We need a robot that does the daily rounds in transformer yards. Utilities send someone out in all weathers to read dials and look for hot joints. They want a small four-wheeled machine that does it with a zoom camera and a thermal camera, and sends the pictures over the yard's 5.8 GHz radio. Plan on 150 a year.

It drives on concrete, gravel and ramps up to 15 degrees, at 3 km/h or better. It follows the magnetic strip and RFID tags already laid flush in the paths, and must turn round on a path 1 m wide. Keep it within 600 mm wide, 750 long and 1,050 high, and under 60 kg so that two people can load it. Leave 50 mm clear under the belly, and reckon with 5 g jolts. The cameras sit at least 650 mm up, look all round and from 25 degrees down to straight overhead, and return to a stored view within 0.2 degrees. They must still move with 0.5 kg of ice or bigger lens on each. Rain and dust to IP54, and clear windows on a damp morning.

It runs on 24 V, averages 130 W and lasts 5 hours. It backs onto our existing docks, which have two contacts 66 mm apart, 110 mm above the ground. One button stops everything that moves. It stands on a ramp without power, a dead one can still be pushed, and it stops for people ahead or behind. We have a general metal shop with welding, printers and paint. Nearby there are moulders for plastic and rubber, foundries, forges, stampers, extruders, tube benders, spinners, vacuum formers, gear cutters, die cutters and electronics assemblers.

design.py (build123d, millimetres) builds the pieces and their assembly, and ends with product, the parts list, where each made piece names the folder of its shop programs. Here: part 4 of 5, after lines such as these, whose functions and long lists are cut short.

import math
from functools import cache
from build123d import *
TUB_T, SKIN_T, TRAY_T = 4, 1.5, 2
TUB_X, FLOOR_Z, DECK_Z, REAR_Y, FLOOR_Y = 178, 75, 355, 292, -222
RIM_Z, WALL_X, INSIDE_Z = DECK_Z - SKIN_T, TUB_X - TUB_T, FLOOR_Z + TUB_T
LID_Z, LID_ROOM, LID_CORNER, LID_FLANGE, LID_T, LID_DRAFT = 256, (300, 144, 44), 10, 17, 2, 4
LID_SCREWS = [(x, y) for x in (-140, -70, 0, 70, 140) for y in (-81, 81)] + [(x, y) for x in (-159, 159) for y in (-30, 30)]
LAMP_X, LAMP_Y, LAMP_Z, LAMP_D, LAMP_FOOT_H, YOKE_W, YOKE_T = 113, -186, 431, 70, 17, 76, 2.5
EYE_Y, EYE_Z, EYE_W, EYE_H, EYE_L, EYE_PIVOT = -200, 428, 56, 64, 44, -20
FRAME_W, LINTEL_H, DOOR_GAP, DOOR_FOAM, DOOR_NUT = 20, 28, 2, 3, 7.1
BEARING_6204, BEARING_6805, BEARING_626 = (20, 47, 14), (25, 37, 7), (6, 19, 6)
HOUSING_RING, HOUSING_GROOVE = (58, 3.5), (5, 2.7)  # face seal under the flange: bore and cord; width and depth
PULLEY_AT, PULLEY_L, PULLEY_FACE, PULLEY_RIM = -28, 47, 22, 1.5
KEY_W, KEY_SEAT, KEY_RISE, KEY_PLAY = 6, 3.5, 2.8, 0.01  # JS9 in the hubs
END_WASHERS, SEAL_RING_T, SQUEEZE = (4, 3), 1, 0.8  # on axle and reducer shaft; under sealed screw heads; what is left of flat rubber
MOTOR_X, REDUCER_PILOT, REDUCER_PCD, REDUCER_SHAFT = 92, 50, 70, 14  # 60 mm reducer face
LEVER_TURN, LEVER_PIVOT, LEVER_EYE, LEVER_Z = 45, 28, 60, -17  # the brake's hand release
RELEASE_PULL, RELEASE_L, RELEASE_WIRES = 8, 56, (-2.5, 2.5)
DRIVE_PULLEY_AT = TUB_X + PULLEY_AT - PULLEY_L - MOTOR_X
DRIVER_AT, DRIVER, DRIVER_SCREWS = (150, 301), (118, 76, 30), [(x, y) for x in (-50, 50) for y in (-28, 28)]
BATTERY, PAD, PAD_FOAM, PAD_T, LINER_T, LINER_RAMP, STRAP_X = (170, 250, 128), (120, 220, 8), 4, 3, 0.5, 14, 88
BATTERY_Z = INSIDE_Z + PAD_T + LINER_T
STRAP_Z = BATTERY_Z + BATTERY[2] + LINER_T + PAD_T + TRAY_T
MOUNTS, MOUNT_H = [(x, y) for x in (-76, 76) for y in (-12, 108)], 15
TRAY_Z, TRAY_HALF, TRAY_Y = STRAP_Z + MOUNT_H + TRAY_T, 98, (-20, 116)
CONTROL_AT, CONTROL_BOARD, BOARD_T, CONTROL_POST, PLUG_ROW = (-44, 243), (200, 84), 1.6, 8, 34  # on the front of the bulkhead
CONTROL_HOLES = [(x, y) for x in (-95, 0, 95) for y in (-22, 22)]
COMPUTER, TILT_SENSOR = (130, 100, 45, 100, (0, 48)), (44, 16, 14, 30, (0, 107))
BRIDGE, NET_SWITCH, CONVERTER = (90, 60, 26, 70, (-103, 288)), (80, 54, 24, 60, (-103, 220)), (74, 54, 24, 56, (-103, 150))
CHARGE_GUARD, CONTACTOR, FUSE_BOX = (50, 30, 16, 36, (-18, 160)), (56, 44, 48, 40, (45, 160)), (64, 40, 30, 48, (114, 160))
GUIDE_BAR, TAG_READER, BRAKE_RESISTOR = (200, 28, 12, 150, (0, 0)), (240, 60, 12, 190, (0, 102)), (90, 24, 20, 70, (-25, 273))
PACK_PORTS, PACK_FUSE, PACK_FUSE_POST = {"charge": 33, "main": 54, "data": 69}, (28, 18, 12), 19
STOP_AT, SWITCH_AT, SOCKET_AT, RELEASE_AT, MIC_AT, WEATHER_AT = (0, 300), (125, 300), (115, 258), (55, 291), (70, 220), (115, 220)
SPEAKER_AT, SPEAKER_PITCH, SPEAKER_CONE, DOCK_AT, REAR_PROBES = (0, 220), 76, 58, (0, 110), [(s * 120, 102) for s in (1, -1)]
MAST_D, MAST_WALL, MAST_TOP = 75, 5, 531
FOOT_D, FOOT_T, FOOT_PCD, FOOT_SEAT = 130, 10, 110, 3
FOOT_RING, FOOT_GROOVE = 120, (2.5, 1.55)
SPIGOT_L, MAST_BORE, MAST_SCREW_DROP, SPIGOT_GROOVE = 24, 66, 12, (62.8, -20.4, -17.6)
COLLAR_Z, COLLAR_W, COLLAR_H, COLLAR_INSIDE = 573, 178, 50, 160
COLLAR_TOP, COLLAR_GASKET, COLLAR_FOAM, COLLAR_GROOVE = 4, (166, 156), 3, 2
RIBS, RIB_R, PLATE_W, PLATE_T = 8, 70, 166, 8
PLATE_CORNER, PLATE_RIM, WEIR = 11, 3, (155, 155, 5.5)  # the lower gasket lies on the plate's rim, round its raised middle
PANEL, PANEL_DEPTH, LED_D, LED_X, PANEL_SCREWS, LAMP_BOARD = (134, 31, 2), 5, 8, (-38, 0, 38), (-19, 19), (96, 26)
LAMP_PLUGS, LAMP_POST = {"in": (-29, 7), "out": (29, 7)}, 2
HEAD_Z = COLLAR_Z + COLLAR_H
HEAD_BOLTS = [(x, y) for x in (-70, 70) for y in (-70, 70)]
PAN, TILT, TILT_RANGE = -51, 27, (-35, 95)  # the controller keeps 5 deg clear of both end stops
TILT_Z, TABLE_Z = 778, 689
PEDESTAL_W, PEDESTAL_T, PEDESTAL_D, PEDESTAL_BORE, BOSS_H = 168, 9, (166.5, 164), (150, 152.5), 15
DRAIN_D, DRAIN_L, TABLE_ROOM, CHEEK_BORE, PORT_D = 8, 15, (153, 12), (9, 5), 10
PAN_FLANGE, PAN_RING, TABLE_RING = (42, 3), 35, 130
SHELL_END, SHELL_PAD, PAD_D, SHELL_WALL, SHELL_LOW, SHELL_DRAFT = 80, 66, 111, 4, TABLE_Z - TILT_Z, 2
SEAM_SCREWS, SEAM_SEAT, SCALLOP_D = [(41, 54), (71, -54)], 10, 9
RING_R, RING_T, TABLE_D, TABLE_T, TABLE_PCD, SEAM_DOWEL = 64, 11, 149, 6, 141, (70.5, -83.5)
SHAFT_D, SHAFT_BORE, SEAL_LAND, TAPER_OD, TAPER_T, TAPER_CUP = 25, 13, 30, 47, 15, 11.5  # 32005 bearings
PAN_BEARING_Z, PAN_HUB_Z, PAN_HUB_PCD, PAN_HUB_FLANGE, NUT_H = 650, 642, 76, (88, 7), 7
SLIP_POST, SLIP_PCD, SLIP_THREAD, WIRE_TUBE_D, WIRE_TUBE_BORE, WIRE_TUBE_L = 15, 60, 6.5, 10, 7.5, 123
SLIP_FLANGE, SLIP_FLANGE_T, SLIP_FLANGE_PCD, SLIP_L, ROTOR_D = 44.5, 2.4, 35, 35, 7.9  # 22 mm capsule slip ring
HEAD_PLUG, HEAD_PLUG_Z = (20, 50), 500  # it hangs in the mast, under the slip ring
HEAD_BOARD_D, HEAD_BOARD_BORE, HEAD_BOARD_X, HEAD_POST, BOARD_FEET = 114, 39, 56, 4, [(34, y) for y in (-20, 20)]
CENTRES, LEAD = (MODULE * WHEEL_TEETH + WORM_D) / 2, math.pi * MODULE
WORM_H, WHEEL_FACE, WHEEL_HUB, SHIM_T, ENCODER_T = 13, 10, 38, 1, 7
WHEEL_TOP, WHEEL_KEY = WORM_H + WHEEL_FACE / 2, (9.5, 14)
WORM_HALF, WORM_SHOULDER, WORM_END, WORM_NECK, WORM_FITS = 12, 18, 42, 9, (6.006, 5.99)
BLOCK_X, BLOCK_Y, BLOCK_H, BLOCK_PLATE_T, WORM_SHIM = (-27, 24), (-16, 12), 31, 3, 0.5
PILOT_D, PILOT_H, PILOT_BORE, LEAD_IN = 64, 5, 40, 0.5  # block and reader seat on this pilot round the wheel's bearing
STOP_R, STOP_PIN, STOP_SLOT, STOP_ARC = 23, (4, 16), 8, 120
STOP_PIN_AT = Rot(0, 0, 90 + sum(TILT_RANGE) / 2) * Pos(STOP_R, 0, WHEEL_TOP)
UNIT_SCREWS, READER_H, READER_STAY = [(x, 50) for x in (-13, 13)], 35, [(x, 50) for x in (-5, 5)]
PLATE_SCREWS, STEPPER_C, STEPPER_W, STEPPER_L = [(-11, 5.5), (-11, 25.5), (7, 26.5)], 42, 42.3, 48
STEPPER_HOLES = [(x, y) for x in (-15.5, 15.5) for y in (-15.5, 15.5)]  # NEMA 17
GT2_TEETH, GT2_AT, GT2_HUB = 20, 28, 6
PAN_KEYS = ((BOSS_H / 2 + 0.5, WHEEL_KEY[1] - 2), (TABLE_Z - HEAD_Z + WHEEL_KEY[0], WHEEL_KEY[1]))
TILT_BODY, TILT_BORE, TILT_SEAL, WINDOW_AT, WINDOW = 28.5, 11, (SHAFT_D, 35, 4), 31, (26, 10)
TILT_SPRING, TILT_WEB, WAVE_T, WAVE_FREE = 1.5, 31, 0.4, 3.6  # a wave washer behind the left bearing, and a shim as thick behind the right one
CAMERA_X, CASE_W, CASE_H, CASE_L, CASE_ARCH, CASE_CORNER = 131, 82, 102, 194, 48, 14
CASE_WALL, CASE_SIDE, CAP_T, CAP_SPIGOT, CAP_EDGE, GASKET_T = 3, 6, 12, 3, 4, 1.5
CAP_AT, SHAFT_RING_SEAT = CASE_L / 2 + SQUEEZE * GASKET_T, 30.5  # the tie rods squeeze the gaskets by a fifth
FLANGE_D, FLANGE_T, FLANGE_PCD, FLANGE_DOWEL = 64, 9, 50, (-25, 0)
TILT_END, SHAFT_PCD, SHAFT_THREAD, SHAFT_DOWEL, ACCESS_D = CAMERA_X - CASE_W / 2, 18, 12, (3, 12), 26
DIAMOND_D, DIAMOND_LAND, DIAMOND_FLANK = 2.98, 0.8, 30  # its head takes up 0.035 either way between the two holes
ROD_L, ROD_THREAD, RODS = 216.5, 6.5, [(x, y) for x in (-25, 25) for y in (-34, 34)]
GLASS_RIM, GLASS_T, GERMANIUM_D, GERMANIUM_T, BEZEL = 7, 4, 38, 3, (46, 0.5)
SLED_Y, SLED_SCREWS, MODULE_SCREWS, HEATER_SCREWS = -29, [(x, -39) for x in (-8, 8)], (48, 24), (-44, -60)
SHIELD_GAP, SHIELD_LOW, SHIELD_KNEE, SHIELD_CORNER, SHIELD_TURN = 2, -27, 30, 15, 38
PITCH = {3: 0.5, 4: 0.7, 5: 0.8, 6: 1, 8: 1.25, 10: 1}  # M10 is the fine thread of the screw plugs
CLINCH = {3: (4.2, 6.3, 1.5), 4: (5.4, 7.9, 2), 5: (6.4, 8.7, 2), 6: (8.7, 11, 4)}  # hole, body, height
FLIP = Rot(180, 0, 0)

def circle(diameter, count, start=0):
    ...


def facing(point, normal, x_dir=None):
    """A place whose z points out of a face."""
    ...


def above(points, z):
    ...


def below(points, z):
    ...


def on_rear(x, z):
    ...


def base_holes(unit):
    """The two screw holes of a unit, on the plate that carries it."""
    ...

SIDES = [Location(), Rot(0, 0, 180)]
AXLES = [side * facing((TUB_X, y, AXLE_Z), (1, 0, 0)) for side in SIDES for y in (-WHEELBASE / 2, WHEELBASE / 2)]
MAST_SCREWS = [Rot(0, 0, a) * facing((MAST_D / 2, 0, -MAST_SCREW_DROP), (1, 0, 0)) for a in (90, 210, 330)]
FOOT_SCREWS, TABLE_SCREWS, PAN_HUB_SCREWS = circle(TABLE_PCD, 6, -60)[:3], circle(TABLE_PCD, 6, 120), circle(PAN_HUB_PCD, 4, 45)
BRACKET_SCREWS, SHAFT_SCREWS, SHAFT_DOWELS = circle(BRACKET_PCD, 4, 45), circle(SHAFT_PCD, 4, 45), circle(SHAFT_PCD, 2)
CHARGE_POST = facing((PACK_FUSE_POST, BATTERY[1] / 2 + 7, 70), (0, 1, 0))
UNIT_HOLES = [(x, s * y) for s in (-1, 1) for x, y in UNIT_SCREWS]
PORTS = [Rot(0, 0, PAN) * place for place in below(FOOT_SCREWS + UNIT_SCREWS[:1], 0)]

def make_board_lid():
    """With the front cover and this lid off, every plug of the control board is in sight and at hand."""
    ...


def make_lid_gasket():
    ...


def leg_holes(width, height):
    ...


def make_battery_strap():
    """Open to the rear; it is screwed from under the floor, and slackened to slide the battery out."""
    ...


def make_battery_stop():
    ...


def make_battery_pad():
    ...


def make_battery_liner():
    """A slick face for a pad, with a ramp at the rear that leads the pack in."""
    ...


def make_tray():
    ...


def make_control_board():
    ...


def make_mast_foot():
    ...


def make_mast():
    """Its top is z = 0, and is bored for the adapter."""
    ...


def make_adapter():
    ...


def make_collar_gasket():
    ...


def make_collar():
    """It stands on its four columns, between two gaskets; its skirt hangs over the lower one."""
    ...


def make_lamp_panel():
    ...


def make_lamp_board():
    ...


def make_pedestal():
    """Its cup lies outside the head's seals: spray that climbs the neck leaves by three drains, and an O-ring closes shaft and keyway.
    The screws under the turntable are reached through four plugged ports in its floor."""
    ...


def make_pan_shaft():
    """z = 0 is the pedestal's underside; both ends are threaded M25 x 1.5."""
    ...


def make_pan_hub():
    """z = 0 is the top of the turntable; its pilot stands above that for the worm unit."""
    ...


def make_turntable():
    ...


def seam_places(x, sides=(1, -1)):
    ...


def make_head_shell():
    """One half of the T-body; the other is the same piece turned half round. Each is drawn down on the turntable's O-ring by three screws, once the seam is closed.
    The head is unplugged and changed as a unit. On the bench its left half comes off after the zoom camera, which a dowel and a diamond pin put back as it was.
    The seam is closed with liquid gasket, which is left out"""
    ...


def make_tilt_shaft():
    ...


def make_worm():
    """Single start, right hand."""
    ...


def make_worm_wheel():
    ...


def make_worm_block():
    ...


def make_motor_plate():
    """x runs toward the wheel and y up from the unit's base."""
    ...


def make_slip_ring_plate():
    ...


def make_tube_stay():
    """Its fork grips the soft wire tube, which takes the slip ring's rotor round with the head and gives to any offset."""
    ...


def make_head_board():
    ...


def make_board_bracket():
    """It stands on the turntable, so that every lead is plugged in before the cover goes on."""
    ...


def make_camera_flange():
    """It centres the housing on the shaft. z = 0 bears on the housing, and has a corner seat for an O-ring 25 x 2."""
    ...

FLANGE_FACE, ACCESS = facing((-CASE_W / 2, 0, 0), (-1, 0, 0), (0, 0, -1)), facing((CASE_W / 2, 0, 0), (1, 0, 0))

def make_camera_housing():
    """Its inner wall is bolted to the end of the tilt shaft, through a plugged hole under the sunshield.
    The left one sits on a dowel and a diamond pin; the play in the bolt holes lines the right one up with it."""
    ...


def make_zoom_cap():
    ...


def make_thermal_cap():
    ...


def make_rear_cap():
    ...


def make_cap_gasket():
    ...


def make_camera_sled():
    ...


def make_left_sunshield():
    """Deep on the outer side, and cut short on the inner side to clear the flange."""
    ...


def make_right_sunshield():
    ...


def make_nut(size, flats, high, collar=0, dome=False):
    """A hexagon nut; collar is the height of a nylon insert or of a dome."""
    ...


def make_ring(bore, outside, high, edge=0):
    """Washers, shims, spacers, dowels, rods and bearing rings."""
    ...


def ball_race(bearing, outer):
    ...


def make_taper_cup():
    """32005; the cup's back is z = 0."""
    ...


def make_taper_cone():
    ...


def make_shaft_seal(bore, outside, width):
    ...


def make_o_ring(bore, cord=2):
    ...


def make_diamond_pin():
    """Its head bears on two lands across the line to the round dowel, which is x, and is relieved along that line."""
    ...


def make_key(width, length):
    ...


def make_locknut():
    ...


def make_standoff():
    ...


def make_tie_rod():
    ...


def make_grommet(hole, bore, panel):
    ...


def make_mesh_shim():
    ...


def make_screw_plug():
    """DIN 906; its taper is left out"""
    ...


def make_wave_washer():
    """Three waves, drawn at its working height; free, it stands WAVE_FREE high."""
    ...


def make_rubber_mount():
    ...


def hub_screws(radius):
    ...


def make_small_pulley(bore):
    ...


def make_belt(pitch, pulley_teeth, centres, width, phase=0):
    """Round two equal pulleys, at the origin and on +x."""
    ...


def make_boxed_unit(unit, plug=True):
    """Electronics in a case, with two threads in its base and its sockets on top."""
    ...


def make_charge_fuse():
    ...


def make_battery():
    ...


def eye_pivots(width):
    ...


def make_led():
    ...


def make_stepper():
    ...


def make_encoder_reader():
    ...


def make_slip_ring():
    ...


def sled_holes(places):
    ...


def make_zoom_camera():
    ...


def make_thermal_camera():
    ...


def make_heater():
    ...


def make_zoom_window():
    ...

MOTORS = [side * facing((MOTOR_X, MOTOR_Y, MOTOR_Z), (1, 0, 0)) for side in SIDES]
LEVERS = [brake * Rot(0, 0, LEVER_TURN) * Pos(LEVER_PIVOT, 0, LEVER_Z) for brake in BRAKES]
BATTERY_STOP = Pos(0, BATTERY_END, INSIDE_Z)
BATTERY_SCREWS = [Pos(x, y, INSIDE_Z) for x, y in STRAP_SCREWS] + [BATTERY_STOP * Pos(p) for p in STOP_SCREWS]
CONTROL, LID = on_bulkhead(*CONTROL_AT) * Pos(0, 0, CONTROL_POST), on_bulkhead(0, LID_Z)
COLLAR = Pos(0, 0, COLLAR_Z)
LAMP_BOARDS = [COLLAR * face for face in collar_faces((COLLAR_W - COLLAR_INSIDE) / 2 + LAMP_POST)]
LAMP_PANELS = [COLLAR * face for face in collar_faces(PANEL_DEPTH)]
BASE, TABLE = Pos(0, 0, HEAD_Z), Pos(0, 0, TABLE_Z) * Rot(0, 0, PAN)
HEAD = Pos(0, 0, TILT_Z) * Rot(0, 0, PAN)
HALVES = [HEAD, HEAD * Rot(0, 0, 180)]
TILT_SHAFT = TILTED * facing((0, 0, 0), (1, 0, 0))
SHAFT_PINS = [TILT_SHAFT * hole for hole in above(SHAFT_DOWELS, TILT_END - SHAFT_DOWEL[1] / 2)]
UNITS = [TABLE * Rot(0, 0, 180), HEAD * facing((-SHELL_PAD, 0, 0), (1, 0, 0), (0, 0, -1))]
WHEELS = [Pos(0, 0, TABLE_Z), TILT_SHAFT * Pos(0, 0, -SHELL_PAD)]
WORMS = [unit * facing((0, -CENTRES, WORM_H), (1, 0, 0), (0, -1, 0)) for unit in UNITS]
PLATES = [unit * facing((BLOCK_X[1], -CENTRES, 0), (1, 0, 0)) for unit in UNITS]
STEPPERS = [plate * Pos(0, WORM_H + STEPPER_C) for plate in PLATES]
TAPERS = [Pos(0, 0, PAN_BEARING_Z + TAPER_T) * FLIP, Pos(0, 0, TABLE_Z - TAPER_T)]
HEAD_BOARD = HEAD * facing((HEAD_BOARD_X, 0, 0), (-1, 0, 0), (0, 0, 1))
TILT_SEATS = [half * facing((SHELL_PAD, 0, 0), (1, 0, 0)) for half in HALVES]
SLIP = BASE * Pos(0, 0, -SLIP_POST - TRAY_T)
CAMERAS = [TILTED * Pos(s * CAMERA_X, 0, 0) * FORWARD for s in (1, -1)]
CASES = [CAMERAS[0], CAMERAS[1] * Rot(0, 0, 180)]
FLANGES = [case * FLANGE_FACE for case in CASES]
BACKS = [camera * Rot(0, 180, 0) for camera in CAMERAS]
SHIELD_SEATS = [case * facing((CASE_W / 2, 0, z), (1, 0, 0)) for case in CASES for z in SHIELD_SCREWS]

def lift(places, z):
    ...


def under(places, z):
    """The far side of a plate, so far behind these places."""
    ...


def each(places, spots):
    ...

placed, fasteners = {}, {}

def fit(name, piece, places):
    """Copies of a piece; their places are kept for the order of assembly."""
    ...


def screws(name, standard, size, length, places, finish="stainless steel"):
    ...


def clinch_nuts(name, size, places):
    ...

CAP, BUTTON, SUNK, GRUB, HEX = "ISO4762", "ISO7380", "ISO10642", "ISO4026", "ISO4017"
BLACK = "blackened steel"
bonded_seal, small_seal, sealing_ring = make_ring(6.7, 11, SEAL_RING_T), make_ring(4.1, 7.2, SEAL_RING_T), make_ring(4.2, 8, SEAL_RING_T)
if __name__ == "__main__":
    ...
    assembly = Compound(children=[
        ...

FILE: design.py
        *screws("Driver screw", HEX, 4, 10, each(placed["Motor driver"], below(DRIVER_SCREWS, -TUB_T))),  # Driver screw
        *fit("Brake resistor", make_boxed_unit(BRAKE_RESISTOR, False), each(SIDES, [facing((WALL_X, *BRAKE_RESISTOR[4]), (-1, 0, 0))])),  # Brake resistor
        *screws("Resistor screw", HEX, 4, 10, each(SIDES, [facing((TUB_X, *p), (1, 0, 0)) for p in base_holes(BRAKE_RESISTOR)])),  # Resistor screw
        # Battery, tray and control board
        *fit("Battery liner", make_battery_liner(), [Pos(0, 0, INSIDE_Z + PAD_T), Pos(0, 0, STRAP_Z - TRAY_T - PAD_T) * Rot(0, 180, 0)]),  # Battery liner
        *fit("Battery pad", make_battery_pad(), lift(placed["Battery liner"], -PAD_FOAM)),  # Battery pad
        *fit("Battery", make_battery(), [Pos(0, 0, BATTERY_Z)]),  # Battery
        *fit("Charge fuse", make_charge_fuse(), each(placed["Battery"], [CHARGE_POST])),  # Charge fuse
        *screws("Fuse screw", CAP, 5, 20, lift(placed["Charge fuse"], PACK_FUSE[2])),  # Fuse screw
        *fit("Battery strap", make_battery_strap(), [Pos(0, 0, INSIDE_Z)]),  # Battery strap
        *fit("Battery stop", make_battery_stop(), [BATTERY_STOP]),  # Battery stop
        *clinch_nuts("Strap nut", 5, lift(BATTERY_SCREWS[:4], TRAY_T)),  # Strap nut
        *clinch_nuts("Stop nut", 5, lift(BATTERY_SCREWS[4:], TRAY_T)),  # Stop nut
        *screws("Battery screw", BUTTON, 5, 12, under(BATTERY_SCREWS, TUB_T)),  # Battery screw
        *fit("Rubber mount", make_rubber_mount(), above(MOUNTS, STRAP_Z)),  # Rubber mount
        *screws("Mount screw", BUTTON, 4, 6, below(MOUNTS, STRAP_Z - TRAY_T) + above(MOUNTS, TRAY_Z)),  # Mount screw
        *fit("Tray", make_tray(), [Pos(0, 0, TRAY_Z)]),  # Tray
        *fit("Computer", make_boxed_unit(COMPUTER), above([COMPUTER[4]], TRAY_Z)),  # Computer
        *fit("Tilt sensor", make_boxed_unit(TILT_SENSOR), above([TILT_SENSOR[4]], TRAY_Z)),  # Tilt sensor
        *screws("Tray screw", BUTTON, 4, 8, below(base_holes(COMPUTER) + base_holes(TILT_SENSOR), TRAY_Z - TRAY_T)),  # Tray screw
        *fit("Board standoff", make_ring(3, CLINCH[3][0], CONTROL_POST + TRAY_T), each([CONTROL], above(CONTROL_HOLES, -CONTROL_POST - TRAY_T))),  # Board standoff
        *fit("Control board", make_control_board(), [CONTROL]),  # Control board
        *screws("Board screw", CAP, 3, 8, each([CONTROL], above(CONTROL_HOLES, BOARD_T))),  # Board screw
        *fit("Lid standoff", make_ring(4, DOOR_NUT, TRAY_T + DOOR_GAP), each([LID], above(LID_SCREWS, -TRAY_T))),  # Lid standoff
        *fit("Lid gasket", make_lid_gasket(), lift([LID], DOOR_GAP - DOOR_FOAM)),  # Lid gasket
        *fit("Board lid", make_board_lid(), lift([LID], DOOR_GAP)),  # Board lid
        *fit("Lid screw seal", small_seal, each([LID], above(LID_SCREWS, DOOR_GAP + LID_T))),  # Lid screw seal
        *screws("Lid screw", BUTTON, 4, 8, lift(placed["Lid screw seal"], SEAL_RING_T)),  # Lid screw
        # Mast and collar
        *fit("Mast foot", make_mast_foot(), [Pos(0, 0, DECK_Z)]),  # Mast foot
        *clinch_nuts("Mast nut", 6, below(circle(FOOT_PCD, 6), RIM_Z - TUB_T)),  # Mast nut
        *fit("Mast O-ring", make_o_ring(FOOT_RING), [Pos(0, 0, DECK_Z + FOOT_GROOVE[1] / 2)]),  # Mast O-ring
        *fit("Mast bolt seal", bonded_seal, above(circle(FOOT_PCD, 6), DECK_Z + FOOT_T)),  # Mast bolt seal
        *screws("Mast bolt", CAP, 6, 25, lift(placed["Mast bolt seal"], SEAL_RING_T), BLACK),  # Mast bolt
        *fit("Mast", make_mast(), [Pos(0, 0, MAST_TOP)]),  # Mast
        *fit("Adapter", make_adapter(), [Pos(0, 0, MAST_TOP)]),  # Adapter
        *fit("Adapter O-ring", make_o_ring(MAST_BORE - 4), [Pos(0, 0, MAST_TOP + sum(SPIGOT_GROOVE[1:]) / 2)]),  # Adapter O-ring
        *screws("Adapter screw", SUNK, 5, 12, each([Pos(0, 0, MAST_TOP)], MAST_SCREWS), BLACK),  # Adapter screw
        *fit("Collar", make_collar(), [COLLAR]),  # Collar
        *fit("Lamp panel", make_lamp_panel(), LAMP_PANELS),  # Lamp panel
        *fit("Lamp board", make_lamp_board(), under(LAMP_BOARDS, 0)),  # Lamp board
        *fit("Amber LED", make_led(), each(LAMP_BOARDS, [Pos(LED_X[0], 0)])),  # Amber LED
        *fit("Green LED", make_led(), each(LAMP_BOARDS, [Pos(LED_X[1], 0)])),  # Green LED
        *fit("Red LED", make_led(), each(LAMP_BOARDS, [Pos(LED_X[2], 0)])),  # Red LED
        *fit("Lamp spacer", make_ring(3.2, 6, LAMP_POST), each(LAMP_BOARDS, [Pos(x, 0) for x in PANEL_SCREWS])),  # Lamp spacer
        *screws("Panel screw", BUTTON, 3, 16, each(LAMP_PANELS, above([(x, 0) for x in PANEL_SCREWS], PANEL[2])), BLACK),  # Panel screw
        *fit("Panel nut", make_nut(3, 5.5, 2.4, 1.6), each(LAMP_BOARDS, below([(x, 0) for x in PANEL_SCREWS], -BOARD_T))),  # Panel nut
        *fit("Head spacer", make_ring(6.4, 12, COLLAR_H - PLATE_T), above(HEAD_BOLTS, COLLAR_Z + PLATE_T)),  # Head spacer
        *fit("Collar gasket", make_collar_gasket(), [COLLAR * Pos(0, 0, PLATE_RIM), Pos(0, 0, HEAD_Z - COLLAR_GROOVE)]),  # Collar gasket
        *fit("Head bolt seal", bonded_seal, above(HEAD_BOLTS, HEAD_Z + PEDESTAL_T)),  # Head bolt seal
        *screws("Head bolt", BUTTON, 6, 60, lift(placed["Head bolt seal"], SEAL_RING_T)),  # Head bolt
        # Pan axis
        *fit("Pedestal", make_pedestal(), [BASE]),  # Pedestal
        *fit("Port plug", make_screw_plug(), each([BASE], lift(PORTS, -1))),  # Port plug
        *fit("Pan O-ring", make_o_ring(PAN_RING), lift([BASE], BOSS_H - FOOT_GROOVE[1] / 2)),  # Pan O-ring
        *fit("Pan shaft", make_pan_shaft(), [BASE]),  # Pan shaft
        *fit("Pedestal key", make_key(KEY_W, PAN_KEYS[0][1]), [BASE * Pos(SHAFT_D / 2 - KEY_SEAT, 0, PAN_KEYS[0][0])]),  # Pedestal key
        *fit("Locknut", make_locknut(), [BASE * FLIP, Pos(0, 0, TABLE_Z + WHEEL_TOP + ENCODER_T)]),  # Locknut
        *fit("Pan hub", make_pan_hub(), [TABLE]),  # Pan hub
        *fit("Pan bearing cup", make_taper_cup(), TAPERS),  # Pan bearing cup
        *fit("Pan bearing cone", make_taper_cone(), TAPERS),  # Pan bearing cone
        *fit("Pan seal", make_shaft_seal(SEAL_LAND, TAPER_OD, 7), [Pos(0, 0, PAN_HUB_Z + 7) * FLIP]),  # Pan seal
        *fit("Turntable", make_turntable(), [TABLE]),  # Turntable
        *fit("Table O-ring", make_o_ring(TABLE_RING), lift([TABLE], -FOOT_GROOVE[1] / 2)),  # Table O-ring
        *fit("Hub O-ring", make_o_ring(PILOT_D), lift([TABLE], FOOT_GROOVE[1] / 2 - TABLE_T)),  # Hub O-ring
        *screws("Hub screw", CAP, 4, 12, each([TABLE], below(PAN_HUB_SCREWS, -TABLE_T - PAN_HUB_FLANGE[1]))),  # Hub screw
        *fit("Pan unit seal", sealing_ring, each(UNITS[:1], below(UNIT_HOLES, -TABLE_T))),  # Pan unit seal
        *screws("Pan unit screw", CAP, 4, 14, lift(placed["Pan unit seal"], SEAL_RING_T)),  # Pan unit screw
        *screws("Table screw", CAP, 4, 12, each([TABLE], below(TABLE_SCREWS, -TABLE_T))),  # Table screw
        *fit("Slip ring post", make_standoff(), each([BASE], below(circle(SLIP_PCD, 3, 60), 0))),  # Slip ring post
        *fit("Slip ring", make_slip_ring(), [SLIP]),  # Slip ring
        *fit("Slip ring rotor", make_ring(0, ROTOR_D, 22), [SLIP * Pos(0, 0, -12)]),  # Slip ring rotor
        *fit("Slip ring plate", make_slip_ring_plate(), [SLIP]),  # Slip ring plate
        *clinch_nuts("Slip ring nut", 5, each([SLIP], above(circle(SLIP_FLANGE_PCD, 3), TRAY_T))),  # Slip ring nut
        *screws("Slip ring screw", BUTTON, 5, 8, each([SLIP], below(circle(SLIP_FLANGE_PCD, 3), -SLIP_FLANGE_T))),  # Slip ring screw
        *screws("Post screw", CAP, 3, 8, each([SLIP], below(circle(SLIP_PCD, 3, 60), 0))),  # Post screw
        *fit("Head plug", make_ring(0, *HEAD_PLUG, 2), [Pos(0, 0, HEAD_PLUG_Z)]),  # Head plug
        *fit("Wire tube", make_ring(WIRE_TUBE_BORE, WIRE_TUBE_D, WIRE_TUBE_L), [SLIP * Pos(0, 0, 1)]),  # Wire tube
        *fit("Tube stay", make_tube_stay(), lift(UNITS[:1], READER_H)),  # Tube stay
        *screws("Stay screw", BUTTON, 3, 6, each(UNITS[:1], above(READER_STAY, READER_H + SKIN_T))),  # Stay screw
        # Worm units: the first pans, the second tilts
        *fit("Wheel shim", make_ring(SHAFT_D + 0.1, 28.5, SHIM_T), WHEELS),  # Wheel shim
        *fit("Worm wheel", make_worm_wheel(), WHEELS),  # Worm wheel
        *fit("Wheel key", make_key(KEY_W, WHEEL_KEY[1]), each(WHEELS, [Pos(SHAFT_D / 2 - KEY_SEAT, 0, WHEEL_KEY[0])])),  # Wheel key
        *fit("Encoder ring", make_ring(SHAFT_D + 0.04, 48, ENCODER_T, 0.3), lift(WHEELS, WHEEL_TOP)),  # Encoder ring
        *fit("Encoder reader", make_encoder_reader(), UNITS),  # Encoder reader
        *fit("Worm block", make_worm_block(), each(UNITS, [Pos(0, -CENTRES)])),  # Worm block
        *fit("Mesh shim", make_mesh_shim(), UNITS),  # Mesh shim
        *fit("Worm", make_worm(), WORMS),  # Worm
        *fit("Worm bearing outer", ball_race(BEARING_626, True), each(WORMS, [Pos(0, 0, -BLOCK_X[1]), Pos(0, 0, WORM_SHOULDER)])),  # Worm bearing outer
        *fit("Worm bearing inner", ball_race(BEARING_626, False), placed["Worm bearing outer"]),  # Worm bearing inner
        *fit("Worm shim", make_ring(15, BEARING_626[1] - 0.1, WORM_SHIM), lift(WORMS, -BLOCK_X[1] - WORM_SHIM)),  # Worm shim
        *fit("Motor plate", make_motor_plate(), PLATES),  # Motor plate
        *screws("Plate screw", BUTTON, 3, 8, each(PLATES, above(PLATE_SCREWS, BLOCK_PLATE_T))),  # Plate screw
        *fit("Stepper", make_stepper(), STEPPERS),  # Stepper
        *fit("Stepper shaft", make_ring(0, 5, 28, 0.3), lift(STEPPERS, -10)),  # Stepper shaft
        *screws("Stepper screw", BUTTON, 3, 6, each(STEPPERS, above(STEPPER_HOLES, BLOCK_PLATE_T))),  # Stepper screw
        *fit("Stepper pulley", make_small_pulley(5), lift(STEPPERS, GT2_AT - BLOCK_X[1])),  # Stepper pulley
        *fit("Worm pulley", make_small_pulley(6), lift(WORMS, GT2_AT)),  # Worm pulley
        *screws("Stepper pulley screw", GRUB, 3, 5, each(placed["Stepper pulley"], hub_screws(7.5)), BLACK),  # Stepper pulley screw
        *screws("Worm pulley screw", GRUB, 3, 5, each(placed["Worm pulley"], hub_screws(8)), BLACK),  # Worm pulley screw
        *fit("Stepper belt", make_belt(2, GT2_TEETH, STEPPER_C, 6), each(WORMS, [Pos(0, 0, GT2_AT + 9.5) * Rot(0, 0, -90)])),  # Stepper belt
        # Tilt axis
        *fit("Head shell", make_head_shell(), HALVES),  # Head shell
        *fit("Seam dowel", make_ring(0, 4, 12, 0.4), [HEAD * facing((-6, s * SEAM_DOWEL[0], SEAM_DOWEL[1]), (1, 0, 0)) for s in (1, -1)]),  # Seam dowel
        *screws("Seam screw", CAP, 4, 20, each(HALVES, seam_places(SEAM_SEAT, [-1]))),  # Seam screw
        *fit("Cheek seal", sealing_ring, each(UNITS[1:], below(UNIT_HOLES, SHELL_PAD + CHEEK_BORE[1] - SHELL_END))),  # Cheek seal
        *screws("Tilt unit screw", CAP, 4, 16, lift(placed["Cheek seal"], SEAL_RING_T)),  # Tilt unit screw
        *fit("Cheek plug", make_ring(0, CHEEK_BORE[0] + 0.4, CHEEK_BORE[1], 0.5), each([HEAD_BOARD], below(UNIT_HOLES, HEAD_BOARD_X + CHEEK_BORE[1] - SHELL_END))),  # Cheek plug
        *fit("Board bracket", make_board_bracket(), [TABLE]),  # Board bracket
        *screws("Board bracket screw", BUTTON, 4, 6, each([TABLE], above(BOARD_FEET, TRAY_T))),  # Board bracket screw
        *fit("Head board", make_head_board(), [HEAD_BOARD]),  # Head board
        *fit("Head board spacer", make_ring(3, CLINCH[3][0], HEAD_POST + TRAY_T), each([HEAD_BOARD], below(UNIT_HOLES, 0))),  # Head board spacer
        *screws("Head board bolt", CAP, 3, 6, each([HEAD_BOARD], above(UNIT_HOLES, BOARD_T))),  # Head board bolt
        *fit("Tilt shaft", make_tilt_shaft(), [TILT_SHAFT]),  # Tilt shaft
        *fit("Shaft dowel", make_ring(0, *SHAFT_DOWEL, 0.3), SHAFT_PINS[:1]),  # Shaft dowel
        *fit("Diamond pin", make_diamond_pin(), SHAFT_PINS[1:]),  # Diamond pin
        *fit("Stop pin", make_ring(0, *STOP_PIN, 0.4), [WHEELS[1] * STOP_PIN_AT * Pos(0, 0, -STOP_PIN[1] - 1)]),  # Stop pin
        *fit("Tilt bearing outer", ball_race(BEARING_6805, True), TILT_SEATS),  # Tilt bearing outer
        *fit("Tilt bearing inner", ball_race(BEARING_6805, False), TILT_SEATS),  # Tilt bearing inner
        *fit("Wave washer", make_wave_washer(), lift(TILT_SEATS[:1], BEARING_6805[2])),  # Wave washer
        *fit("Tilt shim", make_ring(TILT_WEB, BEARING_6805[1] - 0.1, TILT_SPRING), lift(TILT_SEATS[1:], BEARING_6805[2])),  # Tilt shim
        *fit("Tilt seal", make_shaft_seal(*TILT_SEAL), lift(TILT_SEATS, SHELL_END - SHELL_PAD - TILT_SEAL[2])),  # Tilt seal
        # Cameras: the first is the zoom camera, on the left
        *fit("Camera flange", make_camera_flange(), FLANGES),  # Camera flange
        *fit("Flange dowel", make_ring(0, 4, 12, 0.4), each(FLANGES, [Pos(*FLANGE_DOWEL, -5)])),  # Flange dowel
        *screws("Flange screw", SUNK, 5, 16, each(FLANGES, above(circle(FLANGE_PCD, 4, 45), FLANGE_T))),  # Flange screw
        *screws("Camera screw", CAP, 4, 16, each(FLANGES, below(SHAFT_SCREWS, -CASE_SIDE))),  # Camera screw
        *fit("Camera housing", make_camera_housing(), CASES),  # Camera housing
        *fit("Shaft O-ring", make_o_ring(SHAFT_D), lift(FLANGES, 0.8)),  # Shaft O-ring
        *fit("Access plug", make_grommet(ACCESS_D, 0, CASE_SIDE), each(CASES, [ACCESS])),  # Access plug
        *fit("Cap gasket", make_cap_gasket(), lift(CAMERAS + BACKS, CASE_L / 2)),  # Cap gasket
        *fit("Zoom cap", make_zoom_cap(), lift(CAMERAS[:1], CAP_AT)),  # Zoom cap
        *fit("Zoom window", make_zoom_window(), lift(CAMERAS[:1], CAP_AT + CAP_T - GLASS_T)),  # Zoom window
        *fit("Thermal cap", make_thermal_cap(), lift(CAMERAS[1:], CAP_AT)),  # Thermal cap
        *fit("Thermal window", make_ring(0, GERMANIUM_D, GERMANIUM_T), lift(CAMERAS[1:], CAP_AT + CAP_T - GERMANIUM_T - 0.5)),  # Thermal window
        *fit("Rear cap", make_rear_cap(), lift(BACKS, CAP_AT)),  # Rear cap
        *fit("Tie rod", make_tie_rod(), each(CAMERAS, above(RODS, CAP_AT - CAP_SPIGOT + 6))),  # Tie rod
        *fit("Rod seal", small_seal, each(BACKS, above(RODS, CAP_AT + CAP_T))),  # Rod seal
        *fit("Dome nut", make_nut(4, 7, 3.2, 4.8, True), lift(placed["Rod seal"], SEAL_RING_T)),  # Dome nut
        *fit("Camera sled", make_camera_sled(), CAMERAS),  # Camera sled
        *screws("Sled screw", CAP, 3, 8, each(CAMERAS, below(SLED_SCREWS, CAP_AT - CAP_SPIGOT - TRAY_T))),  # Sled screw

        *fit("Zoom camera", make_zoom_camera(), CAMERAS[:1]),  # Zoom camera
        *fit("Thermal camera", make_thermal_camera(), CAMERAS[1:]),  # Thermal camera
        *fit("Heater", make_heater(), CAMERAS),  # Heater
        *screws("Module screw", BUTTON, 3, 6, each(CAMERAS, lift(sled_holes(MODULE_SCREWS + HEATER_SCREWS), TRAY_T))),  # Module screw
        *fit("Shield spacer", make_ring(4.3, 12, SHIELD_GAP), SHIELD_SEATS),  # Shield spacer
        *fit("Left sunshield", make_left_sunshield(), CAMERAS[:1]),  # Left sunshield
        *fit("Right sunshield", make_right_sunshield(), CAMERAS[1:]),  # Right sunshield
        *screws("Shield screw", BUTTON, 4, 10, lift(SHIELD_SEATS, SHIELD_GAP + SKIN_T)),  # Shield screw
    ])

    # ------------------------------------------------------------ the product

    def copies(name, *numbers):
        return [f"{name}-{k}" for k in numbers or range(1, len(placed[name]) + 1)]

    def every(*names):
        return [copy for name in names for copy in copies(name)]

    def share(k, of, *names):
        """The copies that belong to the k-th of so many like units."""
        return [copy for name in names for copy in copies(name)[(k - 1) * len(placed[name]) // of:k * len(placed[name]) // of]]

    def spot(place, x=0, y=0, z=0):
        return [round(v, 3) for v in (place * Pos(x, y, z)).position]

    def way(place, x=0, y=0, z=1):
        return [round(v, 6) for v in (place * Pos(x, y, z)).position - place.position]

    def made(material, finish, **more):
        return {"material": material, "finish": finish, **more}

    def unit(what, finish, grams, material="aluminium", threads=(), **more):
        return {"bought": what, "finish": finish, "grams": grams, "material": material, **({"threads": list(threads)} if threads else {}), **more}

    def tapped(places, size, depth):
        return [{"male": False, "d": size, "pitch": PITCH[size], "from": spot(p), "to": spot(p, z=-depth)} for p in places]

    def thread(male, size, pitch, low, high):
        return [{"male": male, "d": size, "pitch": pitch, "from": [0, 0, low], "to": [0, 0, high]}]

    def boxed(what, case, finish, grams, material="aluminium"):
        return unit(what, finish, grams, material, tapped(below([(s * case[-2] / 2, 0) for s in (1, -1)], 0), 4, 8))

    def panel_nut(size, pitch, high, grams):
        return unit(f"hex lock nut M{size}x{pitch}", "nickel", grams, "brass", thread(False, size, pitch, 0, high))

    def bonded(size, grams):
        return unit(f"bonded sealing washer {size}, stainless steel and nbr", "stainless steel", grams, STAINLESS)

    def rubber(what, grams):
        return unit(what, "black rubber", grams, "rubber EPDM")

    SHEET, STEEL, STRIP, BAR, CAST, STAINLESS = "aluminium 5052-H32", "steel DC01", "mild steel S235", "aluminium 6061-T6", "aluminium A356", "stainless steel 304"
    YELLOW, DARK, WHITE = "#dcc21e paint", "#17191c paint", "#dcdfd8 paint"
    made_pieces = {
        "Tub": made(SHEET, YELLOW), "Rear frame": made(SHEET, YELLOW), "Rear door": made(SHEET, YELLOW), "Crossmember": made(SHEET, "aluminium"), "Shell": made(SHEET, YELLOW),
        "Bulkhead": made(SHEET, YELLOW), "Seal rail": made(SHEET, YELLOW), "Guide bracket": made(SHEET, DARK), "Battery liner": made(STAINLESS, "stainless steel"),
        **dict.fromkeys(("Speaker gasket", "Dock gasket"), made("silicone", "black rubber")),
        **dict.fromkeys(("Door gasket", "Lid gasket", "Collar gasket", "End seal", "Battery pad"), made("foam", "black rubber")),  # closed-cell EPDM foam
        "Front cover": made(SHEET, DARK), "Nose": made(STEEL, DARK), "Wing": made(SHEET, DARK), "Corner bracket": made(STAINLESS, "stainless steel"),
        "Lamp foot": made(BAR, "black anodised aluminium"), "Lamp bracket": made(STRIP, DARK), "Eye bracket": made(STRIP, DARK),
        "Dock block": made("acetal (POM)", "black plastic"), "Dock contact": made("brass C260", "brass"),
        "Bearing housing": made(BAR, "black anodised aluminium"), "Axle": made("steel C45", "zinc steel"),
        "Bearing spacer": made(STAINLESS, "stainless steel"), "Pulley spacer": made(STAINLESS, "stainless steel"),
        "Wheel hub": made(BAR, "black anodised aluminium"), **dict.fromkeys(("Motor bracket", "Cradle pillar", "Bearing plate", "Nut ring"), made(BAR, "aluminium")),
        "Wheel rim": made(BAR, "aluminium", inside="black paint"),
        "Battery strap": made(SHEET, "aluminium"), "Battery stop": made(SHEET, "aluminium"), "Tray": made(SHEET, "aluminium"), "Board lid": made("ABS", "grey plastic"),
        "Control board": made("FR4", "green plastic"), "Lamp board": made("FR4", "green plastic"), "Head board": made("FR4", "green plastic"),
        "Mast foot": made(BAR, "#2a2b2a paint"), "Mast": made(BAR, "#2a2b2a paint"), "Adapter": made(CAST, "#b9bab2 paint"),
        "Collar": made("ASA", "#d8bc1c plastic"), "Lamp panel": made("acrylic", "#1b1c14 plastic"),
        "Pedestal": made(CAST, WHITE), "Pan shaft": made("stainless steel 303", "stainless steel"), "Pan hub": made(BAR, "aluminium"), "Turntable": made(BAR, "aluminium"),
        "Board bracket": made(SHEET, "aluminium"), "Tube stay": made(STAINLESS, "stainless steel"), "Slip ring plate": made(SHEET, "aluminium"),
        "Worm wheel": made("phosphor bronze", "bronze"), "Worm": made("case-hardening steel 16MnCr5", "steel"), "Worm block": made(BAR, "aluminium"), "Motor plate": made(SHEET, "aluminium"),
        "Head shell": made(CAST, WHITE), "Tilt shaft": made("stainless steel 303", "stainless steel"), "Camera flange": made(BAR, WHITE),
        "Camera housing": made("aluminium 6063-T6", WHITE), "Cap gasket": made("silicone", "#c9ccc6 rubber"), "Zoom cap": made(BAR, WHITE), "Thermal cap": made(BAR, WHITE),
        "Rear cap": made(BAR, WHITE), "Camera sled": made(STAINLESS, "stainless steel"), "Left sunshield": made(SHEET, WHITE), "Right sunshield": made(SHEET, WHITE),
    }
    GEARMOTOR = "brushless gear motor 24 V 250 W 3000 rpm, planetary gearbox 36:1 with keyed shaft 14 x 46, 0.3 N m spring brake with hand release lever, 1000-line encoder"
    STEPPER, ENCODER = "NEMA stepper motor 17, 42 x 48, shaft 5 x 18, 0.55 N m, 1.5 A", "magnetic encoder ring and reader 48, bore 25, absolute 17 bit, 5 V"
    SPOTLIGHT, EYE_UNIT, STOP = "LED spotlight 24 V 9 W, IP67", "driving camera 12 V 2 W, IP67", "latching mushroom stop switch 22 mm, head 40, two NC contacts 24 V 3 A, IP65"
    HINGE = "screw-on hinge 40 x 66 x 2 for M4, opens 270 degrees"
    RELEASE = "latching pull control M16 for two Bowden cables, stroke 8, with one NC switch 24 V 2 A, IP66"
    SLIP_RING, TAPER = "capsule slip ring 22 mm, 14 x 2 A and 4 x 6 A", "taper roller bearing 32005, 25 x 47 x 15"
    sled_threads = lambda holes: tapped(sled_holes(holes), 3, 6)
    bought_pieces = {
        "Range probe": unit("ultrasonic range sensor M18, PNP normally closed, 24 V 0.5 W, IP67", "black plastic", 35, "PBT", thread(True, 18, 1, -36, 0)), "Probe nut": panel_nut(18, 1, 4, 6),
        "Corner sensor": unit("photoelectric obstacle sensor, PNP normally closed, 24 V 0.5 W, IP67", "black plastic", 15, "PBT"), "Sensor nut": {"bought": "ISO10511 M3"},
        "Antenna": unit("stub antenna 5.8 GHz with bulkhead foot", "black plastic", 20, "glass fibre", thread(True, 12, 1, -12, 0)), "Antenna nut": panel_nut(12, 1, 2.5, 2),
        "Lamp nut": {"bought": "ISO7040 M6"}, "Eye nut": {"bought": "ISO10511 M4"}, "Contact nut": {"bought": "ISO10511 M4"},
        "Spotlight": unit(SPOTLIGHT, "#5c4a33 paint", 190, threads=tapped(leg_holes(YOKE_W - 2 * YOKE_T, 0), 5, 8)),
        "Spotlight face": unit(SPOTLIGHT, "#24211c plastic", 5, "PC"), "Spotlight lens": unit(SPOTLIGHT, "chrome", 1, "acrylic"),
        "Driving camera": unit(EYE_UNIT, DARK, 170, threads=tapped(eye_pivots(EYE_W), 5, 8)), "Driving lens": unit(EYE_UNIT, "#39423c plastic", 3, "glass"),  # coated glass
        "Gland": unit("brass cable gland M20x1.5 with O-ring and three-hole seal, IP68", "nickel", 38, "brass", thread(True, 20, 1.5, -8, 0)), "Gland nut": panel_nut(20, 1.5, 3, 5),
        "Stop button": unit(STOP, "yellow plastic", 14, "PA6", thread(True, 22, 1.5, -14, 0)), "Stop mushroom": unit(STOP, "red plastic", 14, "PA6"),
        "Stop contacts": unit(STOP, "grey plastic", 28, "PA6"), "Switch nut": panel_nut(22, 1.5, 4, 7),
        "Main switch": unit("rotary battery isolator switch 22 mm, two poles, 32 V 100 A, IP66", "black plastic", 90, "PA6", thread(True, 22, 1.5, -16, 0)),
        "Release barrel": unit(RELEASE, "nickel", 60, "brass", thread(True, 16, 1.5, -RELEASE_L, 0)), "Release knob": unit(RELEASE, "black plastic", 14, "PA6"),
        "Switch seal": rubber("flat sealing washer 22 x 29 x 1", 0.3), "Socket seal": rubber("flat sealing washer 16 x 20 x 1", 0.1),
        "Rear probe seal": rubber("flat sealing washer 12 x 16 x 1", 0.1), "Range probe seal": rubber("flat sealing washer 18 x 22 x 1", 0.15),
        "Fixed hinge leaf": unit(HINGE, "stainless steel", 27, STAINLESS), "Door hinge leaf": unit(HINGE, "stainless steel", 23, STAINLESS),
        "Charge socket": unit("sealed power socket M12 T-coded, 12 A, with cap, panel thread M16x1.5", "nickel", 18, "zinc", thread(True, 16, 1.5, -12, 0)), "Socket nut": panel_nut(16, 1.5, 2.5, 3),
        "Microphone": unit("outdoor microphone M12, 5 V", "black plastic", 10, "PBT", thread(True, 12, 1, -20, 0)),
        "Weather probe": unit("temperature and humidity probe M12, 5 V", "grey plastic", 12, "PBT", thread(True, 12, 1, -20, 0)), "Rear probe nut": panel_nut(12, 1, 2.5, 2),
        "Speaker": boxed("splash-proof speaker 66 mm with amplifier, 12 V 5 W", (SPEAKER_PITCH, SPEAKER_AT), "black plastic", 110, "ABS"),
        "Radio bridge": boxed("wireless bridge 5.8 GHz, 12 V 6 W", BRIDGE, "light grey paint", 160), "Network switch": boxed("network switch, 5 ports, 12 V 3 W", NET_SWITCH, "blue paint", 130),
        "Converter": boxed("DC converter 24 V to 12 V, 6 A", CONVERTER, "aluminium", 160), "Computer": boxed("fanless computer 12 V 20 W", COMPUTER, "dark grey paint", 700),
        "Contactor": boxed("DC contactor, two poles of 50 A and a mirror contact, coil 24 V 3 W", CONTACTOR, "black plastic", 210, "PA6"),
        "Fuse box": boxed("fuse box 32 V 100 A with fuses 30 A, 30 A, 10 A and 10 A", FUSE_BOX, "red plastic", 80, "PA6"),
        "Tilt sensor": boxed("attitude sensor with gyroscope, 5 V 0.2 W", TILT_SENSOR, "black paint", 20),
        "Charge guard": boxed("ideal diode module 30 V 15 A, two inputs, with 10 A fuse", CHARGE_GUARD, "black plastic", 40, "PBT"),
        "Charge fuse": unit("terminal fuse holder for an M5 battery post, with blade fuse 10 A 32 V", "red plastic", 18, "PA6"),
        "Brake resistor": boxed("braking resistor 10 ohm 75 W in an aluminium case", BRAKE_RESISTOR, "aluminium", 68),
        "Head plug": unit("in-line circular plug and socket, 18 poles, 4 x 6 A, screened", "black plastic", 30, "PA6"), "Lid standoff": {"bought": "STANDOFF M4x4"},
        "Drain valve": unit("enclosure drain and breather plug M10x1, IP66", "nickel", 7, "brass", thread(True, PORT_D, 1, -TUB_T, 0)),
        "Port plug": unit("taper screw plug DIN906 M10x1, stainless steel, hexagon socket 5", "stainless steel", 4, STAINLESS, thread(True, PORT_D, 1, -8, 0)),
        "Door standoff": {"bought": "STANDOFF M4x6"}, "Rail standoff": {"bought": "STANDOFF M4x6"}, "Shell seal": unit("self-adhesive EPDM foam tape 10 x 6", "black rubber", 4, "foam"),
        **dict.fromkeys(("Housing screw seal", "Mast bolt seal", "Head bolt seal", "Lamp bolt seal", "Bracket washer"), bonded("6.7 x 11 x 1", 0.5)),
        **dict.fromkeys(("Deck screw seal", "Wing seal", "Eye screw seal", "Rear screw seal", "Contact seal", "Lid screw seal", "Rod seal"), bonded("4.1 x 7.2 x 1", 0.2)),
        **dict.fromkeys(("Cheek seal", "Pan unit seal"), unit("sealing ring DIN7603 A 4 x 8 x 1", "aluminium", 0.1)),
        "Mast O-ring": {"bought": f"ORING {FOOT_RING}x2"}, "Shaft O-ring": {"bought": f"ORING {SHAFT_D}x2"}, "Adapter O-ring": {"bought": f"ORING {MAST_BORE - 4}x2"},
        "Pan O-ring": {"bought": f"ORING {PAN_RING}x2"}, "Table O-ring": {"bought": f"ORING {TABLE_RING}x2"}, "Wall plug": rubber("blanking grommet for a 32 mm hole, groove 4", 6),
        "Hub O-ring": {"bought": f"ORING {PILOT_D}x2"}, "Access plug": rubber("blanking grommet for a 26 mm hole, groove 6", 5), "Cheek plug": rubber("rubber plug for an 8.5 mm hole", 0.4),
        "Guide sensor": unit("high-gain magnetic guide sensor bar for 20 to 80 mm, 24 V 1 W, IP67", "black paint", 120), "Tag reader": boxed("RFID tag reader bar 240 x 60, reads to 100 mm, 24 V 1 W, IP67", TAG_READER, "black plastic", 210, "ABS"),
        "Housing O-ring": {"bought": "ORING {}x{}".format(*HOUSING_RING)}, "Wheel bearing outer": {"bought": "BEARING 6204"}, "Wheel bearing inner": {"bought": "BEARING 6204"},
        "Circlip": unit("internal circlip DIN472 47 x 1.75", BLACK, 7, "spring steel", flexible=True), "Axle seal": unit("rotary shaft seal 25 x 47 x 7, type AS, nbr", "black rubber", 14, "rubber NBR"),
        "Pulley key": unit("parallel key DIN6885 A 6 x 6 x 36", "steel", 10, "steel C45"), "Hub key": unit("parallel key DIN6885 A 6 x 6 x 20", "steel", 5, "steel C45"),
        "Drive key": unit("parallel key DIN6885 A 5 x 5 x 36", "steel", 7, "steel C45"), "Pedestal key": unit("parallel key DIN6885 A 6 x 6 x 12", "steel", 3, "steel C45"),
        "Wheel key": unit("parallel key DIN6885 A 6 x 6 x 14", "steel", 4, "steel C45"),
        "Axle pulley": unit("timing pulley HTD 8M, 24 teeth, 20 mm belt, bore 20, keyway", "aluminium", 200), "Drive pulley": unit("timing pulley HTD 8M, 24 teeth, two 20 mm belts, bore 14, keyway, hub 25", "aluminium", 295),
        "Axle washer": unit("thick washer DIN6340 8.4 x 23 x 4", "zinc steel", 11, "steel"), "Drive washer": unit("thick washer 5.3 x 20 x 3", "zinc steel", 7, "steel"),
        "Drive bearing outer": {"bought": "BEARING 6805"}, "Drive bearing inner": {"bought": "BEARING 6805"},
        "Tyre": unit("ribbed foam-filled tyre 10 x 2.75 for a 4 inch split rim, 250 x 70, 90 kg", "#837d76 rubber", 1200, "rubber"),
        "Reducer": unit(GEARMOTOR, "aluminium", 950, "steel", tapped(above(circle(REDUCER_PCD, 4, 45), 0), 5, 10)),
        "Reducer shaft": unit(GEARMOTOR, "steel", 90, "steel C45", tapped([Pos(0, 0, DRIVE_PULLEY_AT + PULLEY_L - 0.5)], 5, 13)),
        "Drive motor": unit(GEARMOTOR, "black paint", 1150, "steel"), "Motor brake": unit(GEARMOTOR, "zinc steel", 190, "steel"), "Motor encoder": unit(GEARMOTOR, "black plastic", 50, "PA6"),
        "Brake lever": unit(GEARMOTOR, "zinc steel", 8, "steel"),
        "Short belt": unit("timing belt HTD 8M, 20 wide, endless, 440 long, 55 teeth", "black rubber", 50, "rubber", flexible=True),
        "Long belt": unit("timing belt HTD 8M, 20 wide, endless, 920 long, 115 teeth", "black rubber", 105, "rubber", flexible=True),
        "Motor driver": unit("brushless servo driver 24 V, 15 A, 30 A peak, with two safe-torque-off inputs, brake output and braking chopper", "dark grey paint", 280, threads=tapped(below(DRIVER_SCREWS, 0), 4, 8)),
        "Battery": unit("lithium iron phosphate battery 25.6 V 30 Ah with handle, 80 A fuse, protection board, balancing, thermistor, and a charge counter with RS-485", "blue plastic", 7000, "ABS V0",
                        tapped([CHARGE_POST], 5, 10)),
        "Rubber mount": unit("rubber buffer 15 x 15, M4 both sides", "black rubber", 6, "rubber", tapped([FLIP, Pos(0, 0, MOUNT_H)], 4, 5)), "Board standoff": {"bought": "STANDOFF M3x10"},
        "Amber LED": unit("LED 8 mm amber 20 mA", "#ffb428 plastic", 1, "epoxy"), "Green LED": unit("LED 8 mm green 20 mA", "#30e868 plastic", 1, "epoxy"),
        "Red LED": unit("LED 8 mm red 20 mA", "#7a3a2a plastic", 1, "epoxy"), "Panel nut": {"bought": "ISO10511 M3"}, "Head spacer": unit("aluminium spacer 6.4 x 12 x 42", "aluminium", 9),
        "Locknut": unit("slotted locknut KM5, M25x1.5", BLACK, 28, "steel", thread(False, SHAFT_D, 1.5, 0, NUT_H)),
        "Pan bearing cup": unit(TAPER, "steel", 42, "bearing steel 100Cr6"), "Pan bearing cone": unit(TAPER, "steel", 68, "bearing steel 100Cr6"),
        "Pan seal": unit("rotary shaft seal 30 x 47 x 7, type AS, nbr", "black rubber", 12, "rubber NBR"), "Tilt seal": unit("rotary shaft seal 25 x 35 x 4, nbr", "black rubber", 3, "rubber NBR"),
        "Slip ring post": unit(f"hexagon standoff M3 x {SLIP_POST}, male and female", "brass", 4, "brass", thread(True, 3, 0.5, -6, 0) + thread(False, 3, 0.5, SLIP_POST - 7, SLIP_POST)),
        "Slip ring": unit(SLIP_RING, "black plastic", 40, "PC"), "Slip ring rotor": unit(SLIP_RING, "black plastic", 4, "PC"),
        "Wire tube": unit(f"polyurethane hose 10 x 7.5, {WIRE_TUBE_L} long", "blue rubber", 5, "TPU"),
        "Wave washer": unit(f"wave spring washer for bearing 6805, 36.6 x 31 x {WAVE_T}, free height {WAVE_FREE}, 60 N", "steel", 0.9, "spring steel", flexible=True),
        "Tilt shim": unit("shim ring 31 x 37 x 1.5", "steel", 4, "steel"), "Stop pin": unit("hardened dowel pin {} m6 x {}, steel, ISO 8734".format(*STOP_PIN), "ground steel", 1.6, "hardened steel, 60 HRC"),
        "Worm shim": unit("shim ring 15 x 19 x 0.5", "steel", 0.4, "steel"),  # chosen in steps of 0.05 to leave the worm no end play
        "Mesh shim": unit("peelable laminated shim strip 34 x 4 x 0.4, layers of 0.05, self-adhesive", "brass", 0.5, "brass"), "Shaft dowel": {"bought": "ISO2338 3x12"},
        "Diamond pin": unit(f"diamond locating pin, hardened, {DIAMOND_D} x 12, head 6 long", "steel", 0.6, "bearing steel 100Cr6"),
        "Wheel shim": unit("shim ring 25 x 28.5 x 1", "steel", 1, "steel"), "Encoder ring": unit(ENCODER, BLACK, 70, "steel"),
        "Encoder reader": unit(ENCODER, "black plastic", 25, "PBT", tapped(below(UNIT_SCREWS, 0), 4, 9) + tapped(above(READER_STAY, READER_H), 3, 6)),  # read head and its post as one piece
        "Worm bearing outer": {"bought": "BEARING 626"}, "Worm bearing inner": {"bought": "BEARING 626"}, "Tilt bearing outer": {"bought": "BEARING 6805"}, "Tilt bearing inner": {"bought": "BEARING 6805"},
        "Stepper": unit(STEPPER, "black paint", 365, "steel", tapped(above(STEPPER_HOLES, 0), 3, 4.5)), "Stepper shaft": unit(STEPPER, "steel", 4, "steel"),
        "Stepper pulley": unit("timing pulley GT2, 20 teeth, 6 mm belt, bore 5, short hub", "aluminium", 5, threads=tapped(hub_screws(8), 3, 5.5)),
        "Worm pulley": unit("timing pulley GT2, 20 teeth, 6 mm belt, bore 6, short hub", "aluminium", 5, threads=tapped(hub_screws(8), 3, 5)),
        "Stepper belt": unit("timing belt GT2, 6 wide, endless, 124 long, 62 teeth", "black rubber", 1, "rubber", flexible=True),
        "Seam dowel": {"bought": "ISO2338 4x12"}, "Flange dowel": {"bought": "ISO2338 4x12"}, "Head board spacer": {"bought": "STANDOFF M3x6"},
        "Zoom window": unit("coated borosilicate window 68 x 88 x 4", "#15171d plastic", 45, "glass"), "Thermal window": unit("hard-coated germanium window 38 x 3", "#9aa3b0 plastic", 18, "germanium"),
        "Tie rod": {"bought": f"ROD M4x{ROD_L}", "finish": "stainless steel"}, "Dome nut": {"bought": "DIN1587 M4", "finish": "stainless steel"},
        "Zoom camera": unit("network zoom camera block 1080p, 30 x, 12 V 5 W", "black paint", 300, threads=sled_threads(MODULE_SCREWS)),
        "Thermal camera": unit("network thermal camera core with focusing lens, 12 V 4 W", "black paint", 260, threads=sled_threads(MODULE_SCREWS)),
        "Heater": unit("demisting fan heater 24 V 7 W with 40 C thermostat and thermal fuse", "black plastic", 35, "PBT", sled_threads(HEATER_SCREWS)),
        "Deck grommet": rubber("sealing cable grommet 8 x 5, groove 1.5", 0.3), "Bulkhead grommet": rubber("sealing cable grommet 8 x 3, groove 2", 0.3),
        **dict.fromkeys(("Upper edging", "Lower edging"), rubber("flexible grommet strip for 2 mm sheet, cut to length", 4)),
        **dict.fromkeys(("Side grommet", "Floor grommet"), rubber("sealing cable grommet 8 x 3, groove 4", 0.4)), "Mast grommet": rubber("open cable grommet 40 x 36, groove 4", 3),
        "Shield spacer": unit("aluminium spacer 4.3 x 12 x 2", "aluminium", 0.5), "Lamp spacer": unit("nylon spacer 3.2 x 6 x 2", "white plastic", 0.05, "PA6"),
    }
    made_pieces["Pan shaft"]["threads"] = [t for low in (-NUT_H - 2, TABLE_Z - HEAD_Z + WHEEL_TOP + ENCODER_T - 1) for t in thread(True, SHAFT_D, 1.5, low, low + NUT_H + 2)]
    for name in ("Zoom cap", "Thermal cap"):
        made_pieces[name]["threads"] = tapped(below(RODS, -CAP_SPIGOT), 4, ROD_THREAD)

    wheel_names = ["left front wheel", "left rear wheel", "right rear wheel", "right front wheel"]
    bodies = {"chassis": ["Tub-1"]}
    for k, name in enumerate(wheel_names, 1):
        bodies[name] = share(k, 4, "Axle", "Wheel bearing inner", "Bearing spacer", "Pulley key", "Hub key", "Pulley spacer", "Axle pulley", "Axle washer", "Axle screw", "Wheel hub", "Tyre", "Wheel rim", "Wheel bolt")
    for k, name in enumerate(("left drive", "right drive"), 1):
        bodies[name] = share(k, 2, "Reducer shaft", "Drive key", "Drive pulley", "Drive washer", "Drive screw", "Drive bearing inner")
    bodies["head"] = every("Pan hub", "Pan bearing cup", "Pan seal", "Turntable", "Table O-ring", "Hub O-ring", "Mesh shim", "Hub screw", "Pan unit seal", "Pan unit screw", "Table screw", "Slip ring rotor", "Wire tube", "Tube stay", "Stay screw", "Encoder reader",
                           "Worm block", "Worm bearing outer", "Motor plate", "Plate screw", "Stepper", "Stepper screw", "Stepper belt", "Head shell", "Seam dowel", "Seam screw", "Tilt unit screw",
                           "Cheek seal", "Cheek plug", "Board bracket", "Board bracket screw", "Head board", "Head board spacer", "Head board bolt", "Worm shim", "Tilt bearing outer", "Wave washer", "Tilt shim", "Tilt seal")
    bodies["cameras"] = share(2, 2, "Wheel shim", "Worm wheel", "Wheel key", "Encoder ring") + every(
        "Tilt shaft", "Shaft dowel", "Diamond pin", "Stop pin", "Tilt bearing inner", "Camera flange", "Flange dowel", "Flange screw", "Camera screw", "Camera housing", "Shaft O-ring", "Access plug",
        "Cap gasket", "Zoom cap", "Zoom window", "Thermal cap", "Thermal window", "Rear cap",
        "Tie rod", "Rod seal", "Dome nut", "Camera sled", "Sled screw", "Zoom camera", "Thermal camera", "Heater", "Module screw", "Shield spacer", "Left sunshield", "Right sunshield", "Shield screw")
    for k, axis in enumerate(("pan", "tilt"), 1):
        bodies[f"{axis} worm"] = share(k, 2, "Worm", "Worm bearing inner", "Worm pulley", "Worm pulley screw")
        bodies[f"{axis} motor"] = share(k, 2, "Stepper shaft", "Stepper pulley", "Stepper pulley screw")
    bodies |= {"brake release": ["Release knob-1"], "left brake lever": ["Brake lever-1"], "right brake lever": ["Brake lever-2"]}

    def hinge(name, on, moves, place, axis=None, **more):
        return {"name": name, "type": "hinge", "on": on, "moves": moves, "at": spot(place), "axis": axis or way(place), **more}

    joints = [*[hinge(name, "chassis", name, axle, [1, 0, 0]) for name, axle in zip(wheel_names, AXLES)],
              *[hinge(name, "chassis", name, motor, [1, 0, 0]) for name, motor in zip(("left drive", "right drive"), MOTORS)],
              hinge("pan", "chassis", "head", TABLE), hinge("tilt", "head", "cameras", HEAD, way(HEAD, -1, 0, 0), range=[end - TILT for end in TILT_RANGE]),
              *[hinge(f"{axis} {part}", "head", f"{axis} {part}", place) for part, places in (("worm", WORMS), ("motor", STEPPERS)) for axis, place in zip(("pan", "tilt"), places)]]
    joints += [{"name": "brake release", "type": "slide", "on": "chassis", "moves": "brake release", "at": spot(on_rear(*RELEASE_AT)), "axis": [0, 1, 0], "range": [0, RELEASE_PULL],
                "holds_by": ["Release knob-1", "Release barrel-1"]}]
    couples, swing = [], math.degrees(1 / (LEVER_EYE - LEVER_PIVOT))
    for k, side in enumerate(("left", "right"), 1):
        lever, pivot = f"{side} brake lever", LEVERS[k - 1]
        joints += [hinge(lever, "chassis", lever, pivot, way(pivot, 0, -1, 0), range=[0, swing * RELEASE_PULL])]
        couples += [{"follows": lever, "drive": "brake release", "ratio": swing, "cable": True}]
        couples += [{"follows": f"{side} drive", "drive": wheel_names[2 * k - 2], "between": [f"Drive pulley-{k}", f"Axle pulley-{2 * k - 1}"], "belt": f"Short belt-{k}"},
                    {"follows": wheel_names[2 * k - 1], "drive": f"{side} drive", "between": [f"Axle pulley-{2 * k}", f"Drive pulley-{k}"], "belt": f"Long belt-{k}"}]
